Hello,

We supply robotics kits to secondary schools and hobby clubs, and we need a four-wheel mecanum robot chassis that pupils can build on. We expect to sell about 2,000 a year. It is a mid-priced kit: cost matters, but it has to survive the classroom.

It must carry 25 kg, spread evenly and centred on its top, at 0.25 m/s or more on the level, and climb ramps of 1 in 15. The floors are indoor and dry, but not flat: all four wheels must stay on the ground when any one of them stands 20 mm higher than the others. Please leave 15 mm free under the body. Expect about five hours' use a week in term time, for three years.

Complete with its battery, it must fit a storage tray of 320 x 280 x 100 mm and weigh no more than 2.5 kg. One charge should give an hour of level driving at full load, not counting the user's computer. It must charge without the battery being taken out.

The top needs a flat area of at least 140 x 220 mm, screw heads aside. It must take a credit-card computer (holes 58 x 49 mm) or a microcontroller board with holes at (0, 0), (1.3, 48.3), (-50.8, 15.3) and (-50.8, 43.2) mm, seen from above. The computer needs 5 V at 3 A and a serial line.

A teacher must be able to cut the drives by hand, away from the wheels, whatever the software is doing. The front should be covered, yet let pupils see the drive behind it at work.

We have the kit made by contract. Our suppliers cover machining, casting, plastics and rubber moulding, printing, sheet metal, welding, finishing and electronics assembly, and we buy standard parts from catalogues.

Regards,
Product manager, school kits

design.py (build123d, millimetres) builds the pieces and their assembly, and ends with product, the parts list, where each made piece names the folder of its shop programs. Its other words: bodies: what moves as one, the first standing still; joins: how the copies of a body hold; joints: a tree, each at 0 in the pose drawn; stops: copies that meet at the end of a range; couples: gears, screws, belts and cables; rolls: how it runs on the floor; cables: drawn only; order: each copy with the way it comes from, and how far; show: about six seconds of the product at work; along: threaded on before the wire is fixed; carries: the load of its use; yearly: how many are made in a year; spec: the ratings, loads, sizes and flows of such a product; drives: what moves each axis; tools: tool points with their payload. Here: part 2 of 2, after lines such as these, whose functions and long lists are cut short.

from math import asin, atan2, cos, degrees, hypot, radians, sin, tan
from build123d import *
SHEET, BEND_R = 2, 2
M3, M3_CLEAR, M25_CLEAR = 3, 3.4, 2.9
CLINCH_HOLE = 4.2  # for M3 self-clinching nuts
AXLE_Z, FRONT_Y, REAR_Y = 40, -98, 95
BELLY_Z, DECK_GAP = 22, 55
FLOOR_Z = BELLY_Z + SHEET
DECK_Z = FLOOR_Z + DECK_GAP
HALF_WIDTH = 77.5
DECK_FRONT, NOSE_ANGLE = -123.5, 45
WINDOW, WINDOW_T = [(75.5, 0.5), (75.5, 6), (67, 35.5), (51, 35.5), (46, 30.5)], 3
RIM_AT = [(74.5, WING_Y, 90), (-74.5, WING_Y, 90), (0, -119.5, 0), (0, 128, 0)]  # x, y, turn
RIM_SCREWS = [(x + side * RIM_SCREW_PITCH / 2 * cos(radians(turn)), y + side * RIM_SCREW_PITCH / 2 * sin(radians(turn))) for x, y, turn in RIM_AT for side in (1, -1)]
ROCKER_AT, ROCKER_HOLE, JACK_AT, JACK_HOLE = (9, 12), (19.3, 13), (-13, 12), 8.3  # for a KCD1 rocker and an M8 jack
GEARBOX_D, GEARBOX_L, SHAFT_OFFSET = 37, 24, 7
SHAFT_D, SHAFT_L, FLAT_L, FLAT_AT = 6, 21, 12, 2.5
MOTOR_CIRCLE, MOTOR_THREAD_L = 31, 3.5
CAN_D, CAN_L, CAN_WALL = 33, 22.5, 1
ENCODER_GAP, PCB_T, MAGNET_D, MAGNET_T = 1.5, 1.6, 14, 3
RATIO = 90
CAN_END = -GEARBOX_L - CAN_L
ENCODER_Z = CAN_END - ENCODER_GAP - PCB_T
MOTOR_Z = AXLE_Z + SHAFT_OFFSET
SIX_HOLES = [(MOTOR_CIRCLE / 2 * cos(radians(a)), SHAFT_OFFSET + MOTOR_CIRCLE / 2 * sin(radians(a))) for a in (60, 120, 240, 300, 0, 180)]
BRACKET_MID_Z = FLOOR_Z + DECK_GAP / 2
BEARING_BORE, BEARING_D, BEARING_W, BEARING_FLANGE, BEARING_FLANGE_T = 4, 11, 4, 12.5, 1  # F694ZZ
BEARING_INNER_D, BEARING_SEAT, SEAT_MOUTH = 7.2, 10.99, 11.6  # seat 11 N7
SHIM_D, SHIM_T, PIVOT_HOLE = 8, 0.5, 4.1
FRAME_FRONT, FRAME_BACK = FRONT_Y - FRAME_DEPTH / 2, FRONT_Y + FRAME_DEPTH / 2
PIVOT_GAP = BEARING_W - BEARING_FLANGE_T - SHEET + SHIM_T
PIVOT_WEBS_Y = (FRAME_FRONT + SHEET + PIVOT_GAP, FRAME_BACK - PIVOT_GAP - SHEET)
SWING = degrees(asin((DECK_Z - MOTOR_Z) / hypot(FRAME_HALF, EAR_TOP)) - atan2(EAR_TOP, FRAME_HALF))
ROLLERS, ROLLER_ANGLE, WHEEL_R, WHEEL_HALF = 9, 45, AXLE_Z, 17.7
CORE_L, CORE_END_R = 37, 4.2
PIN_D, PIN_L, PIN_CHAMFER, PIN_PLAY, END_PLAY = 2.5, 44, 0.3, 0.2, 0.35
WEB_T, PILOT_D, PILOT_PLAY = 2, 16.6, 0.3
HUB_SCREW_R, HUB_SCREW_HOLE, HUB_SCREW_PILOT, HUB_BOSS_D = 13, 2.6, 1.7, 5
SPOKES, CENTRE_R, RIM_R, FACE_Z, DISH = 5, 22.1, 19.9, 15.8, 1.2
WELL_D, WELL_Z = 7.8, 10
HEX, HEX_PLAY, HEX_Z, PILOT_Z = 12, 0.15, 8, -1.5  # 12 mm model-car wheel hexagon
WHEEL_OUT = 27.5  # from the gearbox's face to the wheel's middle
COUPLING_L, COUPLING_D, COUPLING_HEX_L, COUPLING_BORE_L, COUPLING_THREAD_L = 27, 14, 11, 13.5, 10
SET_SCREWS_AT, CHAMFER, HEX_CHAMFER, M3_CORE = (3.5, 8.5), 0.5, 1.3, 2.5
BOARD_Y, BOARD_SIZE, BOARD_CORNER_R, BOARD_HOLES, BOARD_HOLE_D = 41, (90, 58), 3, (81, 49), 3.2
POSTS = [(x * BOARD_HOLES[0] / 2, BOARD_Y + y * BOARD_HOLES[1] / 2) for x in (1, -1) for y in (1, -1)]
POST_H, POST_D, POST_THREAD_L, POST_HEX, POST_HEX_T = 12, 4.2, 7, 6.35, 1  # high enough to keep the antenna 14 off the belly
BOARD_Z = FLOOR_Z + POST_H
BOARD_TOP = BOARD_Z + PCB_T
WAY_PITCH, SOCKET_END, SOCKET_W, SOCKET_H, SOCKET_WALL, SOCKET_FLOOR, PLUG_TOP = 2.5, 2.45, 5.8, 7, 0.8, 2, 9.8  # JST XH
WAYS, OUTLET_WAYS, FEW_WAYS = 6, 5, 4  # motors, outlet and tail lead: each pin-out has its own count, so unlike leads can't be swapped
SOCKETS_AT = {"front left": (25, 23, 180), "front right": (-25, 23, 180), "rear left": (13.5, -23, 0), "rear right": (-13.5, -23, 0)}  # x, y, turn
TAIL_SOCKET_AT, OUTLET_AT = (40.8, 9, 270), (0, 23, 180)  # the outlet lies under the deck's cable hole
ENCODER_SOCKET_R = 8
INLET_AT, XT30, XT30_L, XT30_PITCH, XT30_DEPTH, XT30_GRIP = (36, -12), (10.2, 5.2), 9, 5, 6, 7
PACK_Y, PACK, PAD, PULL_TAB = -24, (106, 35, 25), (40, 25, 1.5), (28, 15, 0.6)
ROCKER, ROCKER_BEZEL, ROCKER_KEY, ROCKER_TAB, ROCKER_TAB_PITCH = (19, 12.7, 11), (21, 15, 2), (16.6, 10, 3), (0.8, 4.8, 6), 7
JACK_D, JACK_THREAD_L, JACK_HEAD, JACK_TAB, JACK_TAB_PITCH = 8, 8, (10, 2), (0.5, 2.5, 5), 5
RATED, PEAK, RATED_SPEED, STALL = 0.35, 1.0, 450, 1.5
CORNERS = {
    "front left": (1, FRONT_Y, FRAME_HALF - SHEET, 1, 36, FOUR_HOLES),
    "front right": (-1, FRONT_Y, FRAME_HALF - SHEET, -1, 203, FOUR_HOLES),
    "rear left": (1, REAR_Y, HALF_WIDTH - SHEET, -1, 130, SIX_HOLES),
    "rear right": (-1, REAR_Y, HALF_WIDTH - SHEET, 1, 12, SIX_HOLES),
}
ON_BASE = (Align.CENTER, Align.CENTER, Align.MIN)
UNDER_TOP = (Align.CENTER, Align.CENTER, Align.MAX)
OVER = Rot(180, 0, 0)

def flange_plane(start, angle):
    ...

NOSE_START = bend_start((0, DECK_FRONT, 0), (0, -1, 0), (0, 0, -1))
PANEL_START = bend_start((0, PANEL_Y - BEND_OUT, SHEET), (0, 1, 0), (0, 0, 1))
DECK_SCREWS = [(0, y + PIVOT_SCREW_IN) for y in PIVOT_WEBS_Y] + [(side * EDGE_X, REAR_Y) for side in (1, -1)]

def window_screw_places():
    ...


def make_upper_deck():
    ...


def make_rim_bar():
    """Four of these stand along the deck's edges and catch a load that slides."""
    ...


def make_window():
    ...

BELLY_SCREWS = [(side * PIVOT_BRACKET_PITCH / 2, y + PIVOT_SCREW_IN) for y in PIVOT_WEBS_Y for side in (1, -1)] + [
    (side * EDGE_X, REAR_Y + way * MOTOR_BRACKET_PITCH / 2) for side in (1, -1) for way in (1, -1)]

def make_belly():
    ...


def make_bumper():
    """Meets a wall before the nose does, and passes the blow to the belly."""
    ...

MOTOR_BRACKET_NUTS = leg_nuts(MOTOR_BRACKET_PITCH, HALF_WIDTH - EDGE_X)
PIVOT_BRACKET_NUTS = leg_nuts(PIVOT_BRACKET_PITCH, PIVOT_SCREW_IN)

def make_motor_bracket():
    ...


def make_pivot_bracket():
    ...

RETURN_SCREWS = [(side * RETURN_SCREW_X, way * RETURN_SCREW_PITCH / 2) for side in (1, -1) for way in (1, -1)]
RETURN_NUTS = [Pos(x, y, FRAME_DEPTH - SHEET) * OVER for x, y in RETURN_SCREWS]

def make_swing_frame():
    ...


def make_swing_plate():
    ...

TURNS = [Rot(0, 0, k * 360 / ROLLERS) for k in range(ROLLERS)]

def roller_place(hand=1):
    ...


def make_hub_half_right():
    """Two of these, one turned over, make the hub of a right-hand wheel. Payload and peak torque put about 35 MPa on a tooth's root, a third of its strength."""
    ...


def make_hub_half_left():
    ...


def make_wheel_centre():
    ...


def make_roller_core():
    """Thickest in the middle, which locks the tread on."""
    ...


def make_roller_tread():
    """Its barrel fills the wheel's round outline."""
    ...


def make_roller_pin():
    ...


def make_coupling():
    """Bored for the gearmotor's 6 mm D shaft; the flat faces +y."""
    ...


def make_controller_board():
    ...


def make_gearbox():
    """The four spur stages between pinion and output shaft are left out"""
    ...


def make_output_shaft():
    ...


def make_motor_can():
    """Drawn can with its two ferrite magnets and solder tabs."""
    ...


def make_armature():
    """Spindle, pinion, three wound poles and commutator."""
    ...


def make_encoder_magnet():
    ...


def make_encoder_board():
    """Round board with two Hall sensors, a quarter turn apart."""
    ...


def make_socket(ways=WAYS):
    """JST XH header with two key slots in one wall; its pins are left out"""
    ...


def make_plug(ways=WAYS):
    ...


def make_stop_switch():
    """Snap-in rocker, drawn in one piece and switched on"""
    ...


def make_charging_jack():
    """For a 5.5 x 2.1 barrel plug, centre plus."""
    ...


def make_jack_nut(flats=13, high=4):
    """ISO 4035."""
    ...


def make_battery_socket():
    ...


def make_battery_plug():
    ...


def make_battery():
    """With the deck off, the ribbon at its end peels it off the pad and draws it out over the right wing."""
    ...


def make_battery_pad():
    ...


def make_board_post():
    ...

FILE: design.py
def make_bearing_outer():
    with BuildPart() as ring:
        Cylinder(BEARING_D / 2, BEARING_W - BEARING_FLANGE_T, align=UNDER_TOP)
        Cylinder(BEARING_FLANGE / 2, BEARING_FLANGE_T, align=ON_BASE)
        Hole(BEARING_INNER_D / 2 + 0.03)
        with Locations((0, 0, BEARING_FLANGE_T), (0, 0, BEARING_FLANGE_T - BEARING_W)):
            Hole(BEARING_D / 2 - 0.8, 0.3)
    return ring.part


def make_bearing_inner():
    with BuildPart() as ring:
        with Locations((0, 0, BEARING_FLANGE_T)):
            Cylinder(BEARING_INNER_D / 2, BEARING_W, align=UNDER_TOP)
        Hole(BEARING_BORE / 2)
    return ring.part


def make_shim():
    with BuildPart() as shim:
        Cylinder(SHIM_D / 2, SHIM_T, align=ON_BASE)
        Hole(BEARING_BORE / 2 + 0.05)
    return shim.part


def make_cap_screw(d, length):
    """ISO 4762."""
    head, key = {2.5: (4.5, 2), 3: (5.5, 2.5), 4: (7, 3)}[d]
    with BuildPart() as screw:
        Cylinder(head / 2, d, align=ON_BASE)
        Cylinder(d / 2, length, align=UNDER_TOP)
        chamfer(screw.edges().group_by(Axis.Z)[-1] + screw.edges().group_by(Axis.Z)[0], d / 10)
        with BuildSketch(Plane.XY.offset(d)):
            RegularPolygon(key / 2, 6, major_radius=False)
        extrude(amount=-0.55 * d, mode=Mode.SUBTRACT)
    return screw.part


def make_set_screw(d=3, length=4, key=1.5):
    """ISO 4026."""
    with BuildPart() as screw:
        Cylinder(d / 2, length, align=UNDER_TOP)
        chamfer(screw.edges().group_by(Axis.Z)[0], 0.36)
        with BuildSketch():
            RegularPolygon(key / 2, 6, major_radius=False)
        extrude(amount=-1.2, mode=Mode.SUBTRACT)
    return screw.part


def make_tapping_screw(d=2.2, length=9.5, head=4.2, high=1.8):
    with BuildPart() as screw:
        with BuildSketch(Plane.XZ):
            Polygon((0, -length), (0.2, -length), (d / 2, 0.8 * d - length), (d / 2, 0), (head / 2, 0), (head / 2, 0.6 * high), (head / 3, high), (0, high), align=None)
        revolve()
        with Locations((0, 0, high)), PolarLocations(0, 2, 0, 180):
            Box(2.2, 0.5, 1, align=UNDER_TOP, mode=Mode.SUBTRACT)
    return screw.part


def make_lock_nut(d, flats, high, collar):
    """ISO 10511."""
    with BuildPart() as nut:
        with BuildSketch():
            RegularPolygon(flats / 2, 6, major_radius=False)
        extrude(amount=high)
        Cylinder(flats / 2 - 0.2, high + collar, align=ON_BASE)
        Hole(d / 2)
    return nut.part


def make_clinch_nut(d=3, body=6.3, high=1.5, shank=0.9):
    with BuildPart() as nut:
        Cylinder(body / 2, high, align=ON_BASE)
        Cylinder(CLINCH_HOLE / 2, shank, align=UNDER_TOP)
        Hole(d / 2)
    return nut.part


# ---------------------------------------------------------------- Places
def place(origin, z, y=(0, 0, 1)):
    return Plane(origin, x_dir=Vector(y).cross(Vector(z)), z_dir=z).location


DECK = Pos(0, 0, DECK_Z)
MOTORS = [place((side * face, y, AXLE_Z), (side, 0, 0)) for side, y, face, *_ in CORNERS.values()]
ROTORS = [motor * Pos(0, SHAFT_OFFSET) for motor in MOTORS]
SHAFTS = [motor * Rot(0, 0, corner[4]) for motor, corner in zip(MOTORS, CORNERS.values())]
WHEELS = [shaft * Pos(0, 0, WHEEL_OUT) for shaft in SHAFTS]
HANDS = [corner[3] for corner in CORNERS.values()]
COUPLINGS = [wheel * Pos(0, 0, HEX_Z - COUPLING_L) for wheel in WHEELS]
ROLLER_PLACES = [wheel * turn * roller_place(hand) for wheel, hand in zip(WHEELS, HANDS) for turn in TURNS]
HUB_SCREWS = [wheel * Rot(0, 0, k * 360 / SPOKES) * Pos(HUB_SCREW_R, 0, -WEB_T) * OVER for wheel in WHEELS for k in range(SPOKES)]
MOTOR_SCREWS = [[motor * Pos(x, y, SHEET) for x, y in corner[5]] for motor, corner in zip(MOTORS, CORNERS.values())]
BEARINGS = [place((0, FRAME_FRONT, MOTOR_Z), (0, -1, 0)), place((0, FRAME_BACK + SHEET, MOTOR_Z), (0, 1, 0))]
SWING_FRAME, SWING_PLATE = (place((0, y, MOTOR_Z), (0, 1, 0)) for y in (FRAME_FRONT, FRAME_BACK))
MOTOR_BRACKETS = [place((side * HALF_WIDTH, REAR_Y, BRACKET_MID_Z), (-side, 0, 0)) for side in (1, -1)]
PIVOT_BRACKETS = [place((0, y, BRACKET_MID_Z), (0, 1, 0)) for y in PIVOT_WEBS_Y]
BRACKET_NUTS = [at * nut for at in PIVOT_BRACKETS for nut in PIVOT_BRACKET_NUTS] + [at * nut for at in MOTOR_BRACKETS for nut in MOTOR_BRACKET_NUTS]
BOARD = Pos(0, BOARD_Y, BOARD_Z)
*BOARD_SOCKETS, TAIL_SOCKET, OUTLET = [BOARD * Pos(x, y, PCB_T) * Rot(0, 0, turn) for x, y, turn in (*SOCKETS_AT.values(), TAIL_SOCKET_AT, OUTLET_AT)]
STOP_SWITCH, JACK = [Pos(0, 0, BELLY_Z) * flange_plane(PANEL_START, 90).location * Pos(x, y, -SHEET) * OVER for x, y in (ROCKER_AT, JACK_AT)]
ENCODER_SOCKETS = [rotor * place((0, ENCODER_SOCKET_R, ENCODER_Z - SOCKET_W / 2), (0, 1, 0)) for rotor in ROTORS]
INLET = BOARD * place((*INLET_AT, PCB_T + XT30[1] / 2), (1, 0, 0))

if __name__ == "__main__":
    m3x5, m3x6, m3x8, m3x10, m25x8, m4x12 = (make_cap_screw(*size) for size in ((3, 5), (3, 6), (3, 8), (3, 10), (2.5, 8), (4, 12)))
    set_screw, tapping_screw, clinch_nut, rim_bar = make_set_screw(), make_tapping_screw(), make_clinch_nut(), make_rim_bar()
    m25_nut, m4_nut = make_lock_nut(2.5, 5, 2, 0.75), make_lock_nut(4, 7, 3.2, 1.8)
    motor_bracket, pivot_bracket, outer_ring, inner_ring, shim = make_motor_bracket(), make_pivot_bracket(), make_bearing_outer(), make_bearing_inner(), make_shim()
    gearbox, output_shaft, can, armature, magnet, encoder = make_gearbox(), make_output_shaft(), make_motor_can(), make_armature(), make_encoder_magnet(), make_encoder_board()
    right_half, left_half, centre, coupling = make_hub_half_right(), make_hub_half_left(), make_wheel_centre(), make_coupling()
    core, tread, pin, socket, plug, post = make_roller_core(), make_roller_tread(), make_roller_pin(), make_socket(), make_plug(), make_board_post()
    assembly = Compound(children=[
        Pos(0, 0, BELLY_Z) * make_belly(),  # Belly-1
        DECK * make_upper_deck(),  # Upper deck-1
        *[DECK * Pos(x, y, SHEET) * Rot(0, 0, turn) * rim_bar for x, y, turn in RIM_AT],  # Rim bar
        *[DECK * Pos(x, y, 0) * OVER * tapping_screw for x, y in RIM_SCREWS],  # Rim screw
        DECK * flange_plane(NOSE_START, NOSE_ANGLE).location * make_window(),  # Window-1
        *[DECK * at * Pos(0, 0, -SHEET) * OVER * m25x8 for at in window_screw_places()],  # Window screw
        *[DECK * at * Pos(0, 0, WINDOW_T) * m25_nut for at in window_screw_places()],  # Window nut
        *[at * motor_bracket for at in MOTOR_BRACKETS],  # Motor bracket
        *[at * pivot_bracket for at in PIVOT_BRACKETS],  # Pivot bracket
        *[at * clinch_nut for at in BRACKET_NUTS],  # Bracket nut
        *[Pos(x, y, DECK_Z + SHEET) * m3x6 for x, y in DECK_SCREWS],  # Deck screw
        *[Pos(x, y, BELLY_Z) * OVER * m3x6 for x, y in BELLY_SCREWS[4:]],  # Belly screw
        Pos(0, 0, BELLY_Z - SHEET) * make_bumper(),  # Bumper-1
        *[Pos(x, y, BELLY_Z - SHEET) * OVER * m3x8 for x, y in BELLY_SCREWS[:4]],  # Bumper screw
        SWING_FRAME * make_swing_frame(),  # Swing frame-1
        *[SWING_FRAME * at * clinch_nut for at in RETURN_NUTS],  # Frame nut
        SWING_PLATE * make_swing_plate(),  # Swing plate-1
        *[SWING_PLATE * Pos(x, y, SHEET) * m3x6 for x, y in RETURN_SCREWS],  # Plate screw
        *[at * outer_ring for at in BEARINGS],  # Bearing outer ring
        *[at * inner_ring for at in BEARINGS],  # Bearing inner ring
        *[at * Pos(0, 0, -SHEET - PIVOT_GAP) * shim for at in BEARINGS],  # Shim
        *[at * Pos(0, 0, BEARING_FLANGE_T) * m4x12 for at in BEARINGS],  # Pivot screw
        *[at * Pos(0, 0, -2 * SHEET - PIVOT_GAP) * OVER * m4_nut for at in BEARINGS],  # Pivot nut
        *[at * gearbox for at in MOTORS],  # Gearbox
        *[at * can for at in MOTORS],  # Motor can
        *[at * encoder for at in MOTORS],  # Encoder board
        *[at * socket for at in ENCODER_SOCKETS],  # Encoder socket
        *[at * armature for at in ROTORS],  # Armature
        *[at * magnet for at in ROTORS],  # Encoder magnet
        *[at * output_shaft for at in SHAFTS],  # Output shaft
        *[at * m3x5 for screws in MOTOR_SCREWS for at in screws],  # Motor screw
        *[at * coupling for at in COUPLINGS],  # Coupling
        *[at * Pos(0, FLAT_AT + 4, z) * Rot(-90, 0, 0) * set_screw for at in COUPLINGS for z in SET_SCREWS_AT],  # Set screw
        *[at * side * right_half for at, hand in zip(WHEELS, HANDS) if hand > 0 for side in (Pos(), OVER)],  # Hub half right
        *[at * side * left_half for at, hand in zip(WHEELS, HANDS) if hand < 0 for side in (Pos(), OVER)],  # Hub half left
        *[at * centre for at in WHEELS],  # Wheel centre
        *[at * tapping_screw for at in HUB_SCREWS],  # Hub screw
        *[at * Pos(0, 0, WELL_Z) * m3x10 for at in WHEELS],  # Wheel screw
        *[at * core for at in ROLLER_PLACES],  # Roller core
        *[at * tread for at in ROLLER_PLACES],  # Roller tread
        *[at * pin for at in ROLLER_PLACES],  # Roller pin
        *[Pos(x, y, FLOOR_Z) * post for x, y in POSTS],  # Board post
        BOARD * make_controller_board(),  # Controller board-1
        *[Pos(x, y, BOARD_TOP) * m3x6 for x, y in POSTS],  # Board screw
        *[at * socket for at in BOARD_SOCKETS],  # Motor socket
        *[at * plug for at in ENCODER_SOCKETS + BOARD_SOCKETS],  # Lead plug
        OUTLET * make_socket(OUTLET_WAYS),  # Five-way socket-1
        TAIL_SOCKET * make_socket(FEW_WAYS),  # Four-way socket-1
        TAIL_SOCKET * make_plug(FEW_WAYS),  # Tail plug-1
        STOP_SWITCH * make_stop_switch(),  # Stop switch-1
        JACK * make_charging_jack(),  # Charging jack-1
        JACK * Pos(0, 0, -SHEET) * OVER * make_jack_nut(),  # Jack nut-1
        INLET * make_battery_socket(),  # Battery socket-1
        INLET * make_battery_plug(),  # Battery plug-1
        Pos(0, PACK_Y, FLOOR_Z) * make_battery_pad(),  # Battery pad-1
        Pos(0, PACK_Y, FLOOR_Z + PAD[2]) * make_battery(),  # Battery-1
    ])


# ---------------------------------------------------------------- Product
def copies(name, count, group=0):
    """The names of one of several like groups of copies."""
    return [f"{name}-{group * count + k + 1}" for k in range(count)]


def point(at, *offset):
    return [round(v, 3) for v in (at * Pos(*offset)).position]


def way(at, *direction):
    return [round(v, 5) for v in (at * Pos(*direction)).position - at.position]


def hub_halves(k):
    return copies("Hub half right" if HANDS[k] > 0 else "Hub half left", 2, HANDS[:k].count(HANDS[k]))


def motor_screws(k):
    first = sum(map(len, MOTOR_SCREWS[:k]))
    return [f"Motor screw-{first + n + 1}" for n in range(len(MOTOR_SCREWS[k]))]


def motor_case(k):
    return [f"{name}-{k + 1}" for name in ("Gearbox", "Motor can", "Encoder board", "Encoder socket")]


def gearmotor(k):
    return motor_case(k) + [f"{name}-{k + 1}" for name in ("Armature", "Encoder magnet", "Output shaft")]


def put(names, source=None, travel=20):
    step = {"put": [names] if isinstance(names, str) else names}
    return step | {"from": source, "travel": travel} if source else step


def with_nuts(k):
    """The steps that press three nuts into one of the brackets."""
    upper, *lower = copies("Bracket nut", 3, k)
    return [put(BRACKETS[k]), put(upper, DOWN, 5), put(lower, UP, 5)]


BRACKETS = copies("Pivot bracket", 2) + copies("Motor bracket", 2)
UP, DOWN, AHEAD, BEHIND = [0, 0, 1], [0, 0, -1], [0, -1, 0], [0, 1, 0]
NAMES = list(CORNERS)
OUTWARD = [[corner[0], 0, 0] for corner in CORNERS.values()]
INWARD = [[-corner[0], 0, 0] for corner in CORNERS.values()]
CARRIER = ["swing axle", "swing axle", "chassis", "chassis"]

bodies = {
    "chassis": ["Belly-1"],
    "swing axle": ["Swing frame-1", "Swing plate-1", *copies("Frame nut", 4), *copies("Plate screw", 4), *copies("Bearing outer ring", 2), *copies("Lead plug", 2),
                   *motor_case(0), *motor_case(1), *motor_screws(0), *motor_screws(1)],
}
joints = [{"name": "swing", "type": "hinge", "on": "chassis", "moves": "swing axle", "at": [0, FRONT_Y, MOTOR_Z], "axis": BEHIND, "range": [-SWING, SWING], "lifted": True}]
joins = [["Bearing outer ring-1", "Swing frame-1", "press"], ["Bearing outer ring-2", "Swing plate-1", "press"],  # and their flanges hold the frame both ways
         *[[nut, bracket, "press"] for k, bracket in enumerate(BRACKETS) for nut in copies("Bracket nut", 3, k)],
         *[[nut, "Swing frame-1", "press"] for nut in copies("Frame nut", 4)],
         ["Battery pad-1", "Belly-1", "glue"],
         ["Battery-1", "Battery pad-1", "glue"],  # hook and loop: the pack is charged in place, and peels off only to be replaced
         ["Stop switch-1", "Belly-1", "snap"], ["Tail plug-1", "Four-way socket-1", "press"],
         *[[socket, "Controller board-1", "solder"] for socket in ("Four-way socket-1", "Five-way socket-1")],
         ["Battery socket-1", "Controller board-1", "solder"], ["Battery plug-1", "Battery socket-1", "press"]]
couples, drives, wheel_steps = [], [], []
for k, name in enumerate(NAMES):
    n, wheel, rotor = k + 1, f"{name} wheel", f"{name} armature"
    bodies[wheel] = [f"Output shaft-{n}", f"Coupling-{n}", *copies("Set screw", 2, k), *hub_halves(k), f"Wheel centre-{n}", f"Wheel screw-{n}",
                     *copies("Hub screw", SPOKES, k), *copies("Roller pin", ROLLERS, k)]
    bodies[rotor] = [f"Armature-{n}", f"Encoder magnet-{n}"]
    joints += [{"name": wheel, "type": "hinge", "on": CARRIER[k], "moves": wheel, "at": point(WHEELS[k], 0, 0, 0), "axis": [1, 0, 0]},
               {"name": rotor, "type": "hinge", "on": CARRIER[k], "moves": rotor, "at": point(ROTORS[k], 0, 0, CAN_END + CAN_L / 2), "axis": [1, 0, 0]}]
    couples.append({"follows": rotor, "drive": wheel, "ratio": RATIO, "between": [f"Armature-{n}", f"Output shaft-{n}"], "unit": True})
    # The speed is that at rated torque on 11.1 V; free, it is 600
    drives.append({"joint": wheel, "by": [f"Motor can-{n}", f"Armature-{n}"], "rated": RATED, "peak": PEAK, "speed": RATED_SPEED, "brake": False})
    joins += [[f"Board post-{n}", "Belly-1", "press"], [f"Motor socket-{n}", "Controller board-1", "solder"],
              [f"Lead plug-{n}", f"Encoder socket-{n}", "press"], [f"Lead plug-{n + 4}", f"Motor socket-{n}", "press"]]
    # Each pin is pressed between its pocket's walls, so the rollers stand in the first half; the second half's funnels find the nine free ends,
    # and the pins hold the halves together until the screws shut them in
    steps = [put(hub_halves(k)[0])]
    for r in range(k * ROLLERS + 1, (k + 1) * ROLLERS + 1):
        at, roller = ROLLER_PLACES[r - 1], f"roller {r}"
        bodies[roller] = [f"Roller core-{r}", f"Roller tread-{r}"]
        joints.append({"name": roller, "type": "hinge", "on": wheel, "moves": roller, "at": point(at, 0, 0, 0), "axis": way(at, 0, 0, 1)})
        joins.append([f"Roller tread-{r}", f"Roller core-{r}", "overmould"])
        # The tread is moulded round the core, not pushed on
        steps += [{"group": roller, "steps": [put(f"Roller core-{r}"), put(f"Roller tread-{r}", way(at, 0, 0, 1), CORE_L), put(f"Roller pin-{r}", way(at, 0, 0, 1), PIN_L)]},
                  {"put": [f"@{roller}"], "path": [way(at, 0, 0, -4), way(at, 30, 0, 0)]}]
    steps += [put(hub_halves(k)[1], INWARD[k], 30), put(f"Wheel centre-{n}", OUTWARD[k], 25), put(copies("Hub screw", SPOKES, k), INWARD[k], 30)]
    wheel_steps += [put(f"Coupling-{n}", OUTWARD[k], 15), put(copies("Set screw", 2, k), way(WHEELS[k], 0, 1, 0), 8),
                    {"group": wheel, "steps": steps}, put(f"@{wheel}", OUTWARD[k], 35), put(f"Wheel screw-{n}", OUTWARD[k])]

NOSE_OUT = way(flange_plane(NOSE_START, NOSE_ANGLE).location, 0, 0, -1)
NOSE_IN = [-v for v in NOSE_OUT]
order = [
    put("Belly-1"), put(copies("Board post", 4), UP),
    put("Charging jack-1", BEHIND), put("Jack nut-1", AHEAD), put("Stop switch-1", BEHIND),
    {"group": "front axle", "steps": [
        put("Swing frame-1"), put(copies("Frame nut", 4), AHEAD, 5),
        *[step for k in (0, 1) for step in ({"put": gearmotor(k), "path": [way(MOTORS[k], 0, 0, -SHAFT_L - 1), [0, 0, 45]]}, put(motor_screws(k), OUTWARD[k]))],
        put(["Bearing outer ring-1", "Bearing inner ring-1"], AHEAD), put("Pivot screw-1", AHEAD), put("Shim-1", BEHIND, 10),
        {"group": "front bracket", "steps": with_nuts(0)}, {"put": ["@front bracket"], "path": [[0, 9, 0], [0, 0, 60]]},
        {"put": ["Pivot nut-1"], "path": [[0, 8, 0], [0, 22, 0]]},
        {"group": "rear pivot", "steps": [
            put("Swing plate-1"), put(["Bearing outer ring-2", "Bearing inner ring-2"], BEHIND), put("Pivot screw-2", BEHIND),
            put("Shim-2", AHEAD, 10), {"group": "rear bracket", "steps": with_nuts(1)}, put("@rear bracket", AHEAD, 25), put("Pivot nut-2", AHEAD)]},
        put("@rear pivot", BEHIND), put(copies("Plate screw", 4), BEHIND)]},
    put("@front axle", UP, 40), put("Bumper-1", DOWN), put(copies("Bumper screw", 4), DOWN),
    *[step for k in (2, 3) for step in (
        {"group": f"{NAMES[k]} drive", "steps": [*with_nuts(k), put(gearmotor(k), INWARD[k], 40), put(motor_screws(k), OUTWARD[k])]},
        put(f"@{NAMES[k]} drive", UP), put(copies("Belly screw", 2, k - 2), DOWN))],
    {"group": "controller", "steps": [put("Controller board-1"), put([*copies("Motor socket", 4), "Four-way socket-1", "Five-way socket-1", "Battery socket-1"], UP)]},
    put("@controller", UP, 60), put(copies("Board screw", 4), UP),
    put("Battery pad-1", UP), put("Battery-1", UP, 40), put([*copies("Lead plug", 8), "Tail plug-1"], UP, 10), put("Battery plug-1", [1, 0, 0], 8),
    {"group": "deck", "steps": [put("Upper deck-1"), put(copies("Rim bar", 4), UP), put(copies("Rim screw", 8), DOWN), put("Window-1", NOSE_IN, 10), put(copies("Window screw", 4), NOSE_OUT, 12), put(copies("Window nut", 4), NOSE_IN, 6)]},
    put("@deck", UP, 40), put(copies("Deck screw", 4), UP),
    *wheel_steps,
]

# Rails:
#   VM    11.1 V (12.6 V full) from the pack, over the XT30 plug, the 8 A fuse and the main MOSFET; 1.3 A cruising, 2.7 A at rated torque,
#         6.7 A with all four drivers at their limit, and 1.4 A more with the outlet fully loaded
#   5 V   from a step-down converter, 3 A; it feeds only the user's computer, at the keyed five-way outlet J8 (with the serial line)
#   3.3 V from a step-down converter, 2 A; it feeds the radio microcontroller (0.3 A) and the four encoders (10 mA each)
# Each motor has a DRV8871 bridge, which makes its own dead time and holds the current to 1.64 A, stalled or reversing, and a resettable fuse
# that carries 0.75 A and opens on a lasting stall; each encoder has two inputs of the microcontroller:
#   front left U2, F2 and J2, front right U3, F3 and J3, rear left U4, F4 and J4, rear right U5, F5 and J5.
# One six-way lead of AWG 22 on 3 A plugs reaches both: red M+, black ground, yellow A, green B, blue 3.3 V, white M-.
# The four-way tail lead at J7 reaches the stop switch and the charging jack, which face the rear, 65 or more from either wheel:
#   the red rocker holds the main MOSFET on, so opening it, or a broken lead, cuts VM and all four drives whatever the firmware does;
#   the jack takes a 12.6 V 1 A charger to the pack's side of that MOSFET over a 2 A resettable fuse, and the pack's own board balances its cells.
# There are no brakes or fans: the bridges brake by shorting the motors.
LEAD_D, LEAD_COLOURS = 1.3, ("red", "black", "#d9a521", "#137a5c", "#22357a", "white")
cables = []
for k, name in enumerate(NAMES):
    side = OUTWARD[k][0]
    for w, colour in enumerate(LEAD_COLOURS):
        along = (w - (WAYS - 1) / 2) * WAY_PITCH
        start, end = point(ENCODER_SOCKETS[k], along, 0, PLUG_TOP), point(BOARD_SOCKETS[k], along, 0, PLUG_TOP)
        fan = side * along
        if CARRIER[k] == "swing axle":
            route = [["swing axle", [start[0] + side * 8 - along, FRAME_BACK - 3, DECK_Z - 9], [side * 0.5, 1, 0]],
                     ["chassis", [side * 46 - 1.6 * along, -45, DECK_Z - 8 + 0.3 * fan], [0, 1, -0.2]],
                     ["chassis", [side * 34 - 1.2 * along, 20, DECK_Z - 20 + 0.5 * fan], [-side * 0.2, 1, -0.1]],
                     ["chassis", [end[0], end[1] - 10, end[2] + 10], BEHIND]]
        else:
            route = [["chassis", [side * 16 + 0.8 * along, REAR_Y - 22, DECK_Z - 6], AHEAD],
                     ["chassis", [end[0], end[1] + 18, end[2] + 18], [0, -1, -0.6]]]
        cables.append({"d": LEAD_D, "finish": f"{colour} plastic", "through": [[CARRIER[k], start, UP], *route, ["chassis", end, DOWN]]})
for colour, pole in (("red", 1), ("black", -1)):
    cables.append({"d": 2.3, "finish": f"{colour} rubber", "through": [
        ["chassis", [PACK[0] / 2, PACK_Y - pole * XT30_PITCH / 2, FLOOR_Z + PAD[2] + PACK[2] / 2], [1, 0, 0]],
        ["chassis", [HALF_WIDTH - 9 + pole * 2, (PACK_Y + BOARD_Y + INLET_AT[1]) / 2, BOARD_TOP + 2], BEHIND],
        ["chassis", point(INLET, pole * XT30_PITCH / 2, 0, XT30_L + XT30_GRIP), [-1, 0, 0]]]})
TAIL_WIRES = [(unit, side * pitch / 2, -depth) for unit, pitch, depth in ((JACK, JACK_TAB_PITCH, JACK_THREAD_L + JACK_TAB[2]), (STOP_SWITCH, ROCKER_TAB_PITCH, ROCKER[2] + ROCKER_TAB[2]))
              for side in (-1, 1)]
for w, ((unit, x, z), colour) in enumerate(zip(TAIL_WIRES, ("red", "black", "black", "white"))):
    along = (w - (FEW_WAYS - 1) / 2) * WAY_PITCH
    start = point(TAIL_SOCKET, along, 0, PLUG_TOP)
    cables.append({"d": LEAD_D, "finish": f"{colour} plastic", "through": [
        ["chassis", start, UP], ["chassis", [start[0] - 12, start[1], start[2] + 5], [-1, 0, -0.1]],
        ["chassis", [11 + 0.7 * along, BOARD_Y + 21, start[2] + 1], [-0.2, 1, -0.2]],
        ["chassis", [3 + along, REAR_Y - 5, AXLE_Z], BEHIND], ["chassis", point(unit, x, 0, z), BEHIND]]})

ANODISED = {"material": "aluminium 5052-H32", "finish": "#26262b anodised aluminium"}
GEARMOTOR = {"bought": "JGB37-520 DC gear motor 12 V 18 W with gearbox 90:1"}
BEARING = {"bought": "flanged ball bearing F694ZZ 4 x 11 x 4", "material": "bearing steel 100Cr6", "finish": "steel"}
STAINLESS = {"finish": "stainless steel"}


def tapped(x, y, top, length):
    return {"male": False, "d": M3, "pitch": 0.5, "from": [x, y, top], "to": [x, y, top - length]}


product = {
    "name": "Four-wheel mecanum robot chassis with a swinging front axle",
    "yearly": 2000,
    "pieces": {
        "Belly": {"folder": "belly", **ANODISED},
        "Upper deck": {"folder": "upper_deck", **ANODISED},
        "Motor bracket": {"folder": "motor_bracket", **ANODISED},
        "Pivot bracket": {"folder": "pivot_bracket", **ANODISED},
        "Swing frame": {"folder": "swing_frame", **ANODISED},
        "Swing plate": {"folder": "swing_plate", **ANODISED},
        "Bumper": {"folder": "bumper", **ANODISED},
        "Rim bar": {"folder": "rim_bar", "material": "PA6", "finish": "black plastic"},
        "Window": {"folder": "window", "material": "acrylic", "finish": "clear"},
        "Hub half right": {"folder": "hub_half_right", "material": "PA6-GF30", "finish": "#d2d2d0 plastic"},
        "Hub half left": {"folder": "hub_half_left", "material": "PA6-GF30", "finish": "#d2d2d0 plastic"},
        "Wheel centre": {"folder": "wheel_centre", "material": "ABS", "finish": "#bfc4c9 plastic"},
        "Roller core": {"folder": "roller_core", "material": "PA6", "finish": "#f0eee6 plastic"},
        "Roller tread": {"folder": "roller_tread", "material": "TPU", "finish": "#2a2a2d rubber"},
        "Roller pin": {"folder": "roller_pin", "material": "spring steel", **STAINLESS},  # hard-drawn stainless spring wire 301, greased
        "Coupling": {"folder": "coupling", "material": "brass C360", "finish": "nickel"},
        "Controller board": {"folder": "controller_board", "material": "FR4", "finish": "black plastic"},
        "Gearbox": {**GEARMOTOR, "material": "steel", "finish": "zinc steel", "grams": 88, "threads": [tapped(x, y, 0, MOTOR_THREAD_L) for x, y in SIX_HOLES]},

        "Output shaft": {**GEARMOTOR, "material": "steel", "finish": "steel", "grams": 9},
        "Motor can": {**GEARMOTOR, "material": "steel", "finish": "zinc steel", "grams": 46},
        "Armature": {**GEARMOTOR, "material": "steel", "finish": "copper", "grams": 30},
        "Encoder magnet": {**GEARMOTOR, "material": "ferrite", "finish": "black plastic", "grams": 2},
        "Encoder board": {**GEARMOTOR, "material": "FR4", "finish": "#1c6b3c plastic", "grams": 3},
        "Encoder socket": {**GEARMOTOR, "material": "PA6", "finish": "white plastic", "grams": 1},
        "Bearing outer ring": {**BEARING, "grams": 1.2},
        "Bearing inner ring": {**BEARING, "grams": 0.7},
        "Shim": {"bought": "shim washer DIN 988 4 x 8 x 0.5", "material": "steel", "finish": "steel", "grams": 0.15},
        "Motor socket": {"bought": "JST B6B-XH-A header, 6 ways, 3 A", "material": "PA6", "finish": "white plastic", "grams": 0.8},
        "Lead plug": {"bought": "JST XHP-6 plug, 6 ways, 3 A", "material": "PA6", "finish": "white plastic", "grams": 0.7},
        "Five-way socket": {"bought": "JST B5B-XH-A header, 5 ways, 3 A", "material": "PA6", "finish": "white plastic", "grams": 0.7},
        "Four-way socket": {"bought": "JST B4B-XH-A header, 4 ways, 3 A", "material": "PA6", "finish": "white plastic", "grams": 0.6},
        "Tail plug": {"bought": "JST XHP-4 plug, 4 ways, 3 A", "material": "PA6", "finish": "white plastic", "grams": 0.5},
        "Stop switch": {"bought": "KCD1-101 snap-in rocker switch 21 x 15, 6 A", "material": "PA6", "finish": "red plastic", "grams": 4},
        "Charging jack": {"bought": "JACK 5.5x2.1", "finish": "nickel"},
        "Jack nut": {"bought": "ISO4035 M8x1"},
        "Battery socket": {"bought": "XT30PW-M connector, 15 A", "material": "PA6", "finish": "yellow plastic", "grams": 1.5},
        "Battery plug": {"bought": "XT30U-F connector, 15 A", "material": "PA6", "finish": "yellow plastic", "grams": 1},
        "Battery": {"bought": "lithium polymer battery pack 3S 11.1 V 2200 mAh, with 15 A protection and balancing board, thermistor and pull ribbon", "finish": "black plastic", "grams": 190},
        "Battery pad": {"bought": "self-adhesive hook-and-loop pad 40 x 25", "material": "fabric", "finish": "black fabric", "grams": 1},
        "Board post": {"bought": "concealed-head self-clinching standoff CSS-M3-12", "material": "stainless steel 303", **STAINLESS, "grams": 1.2, "threads": [tapped(0, 0, POST_H, POST_THREAD_L)]},
        # Machine screws and set screws that have no lock nut carry a nylon locking patch, which is not drawn
        "Window screw": {"bought": "ISO4762 M2.5x8", **STAINLESS},
        "Window nut": {"bought": "ISO10511 M2.5", **STAINLESS},
        "Bracket nut": {"bought": "CLINCH M3"},
        "Frame nut": {"bought": "CLINCH M3"},
        "Deck screw": {"bought": "ISO4762 M3x6", **STAINLESS},
        "Belly screw": {"bought": "ISO4762 M3x6", **STAINLESS},
        "Bumper screw": {"bought": "ISO4762 M3x8", **STAINLESS},
        "Board screw": {"bought": "ISO4762 M3x6", **STAINLESS},
        "Plate screw": {"bought": "ISO4762 M3x6", **STAINLESS},
        "Motor screw": {"bought": "ISO4762 M3x5", **STAINLESS},
        "Wheel screw": {"bought": "ISO4762 M3x10", **STAINLESS},
        "Pivot screw": {"bought": "ISO4762 M4x12", **STAINLESS},
        "Pivot nut": {"bought": "ISO10511 M4"},
        "Set screw": {"bought": "ISO4026 M3x4"},
        "Hub screw": {"bought": "TAPPING 2.2x9.5"},
        "Rim screw": {"bought": "TAPPING 2.2x9.5"},
    },
    "bodies": bodies,
    "joins": joins,
    "joints": joints,
    "stops": [{"joint": "swing", "at": end, "between": ["Swing frame-1", "Upper deck-1"]} for end in (-SWING, SWING)],
    "couples": couples,
    "drives": drives,
    "rolls": {"along": AHEAD, "wheels": [[f"{name} wheel", *copies("Roller tread", ROLLERS, k)] for k, name in enumerate(NAMES)]},
    "cables": cables,
    "order": order,
    "tools": [{"on": "Upper deck-1", "at": [0, 0, DECK_Z + SHEET], "payload_kg": 25}],
    "carries": [{"on": ["Upper deck-1"], "newtons": 245}],
    "show": [
        {"move": {"roll": 200}, "seconds": 1.4},
        {"move": {"roll": 270, "swing": 6}, "seconds": 0.8},
        {"move": {"roll": 360, "swing": -6}, "seconds": 1},
        {"move": {"roll": 430, "swing": 0}, "seconds": 0.8},
        {"move": {"roll": 0}, "seconds": 2.2},
    ],
    "spec": {"size": [247, 300, 93], "grams": 2300, "volts": 11.1, "watts": 16, "run_hours": 1,
             "loads": [{"joint": drive["joint"], "newton_metres": STALL} for drive in drives]},
}
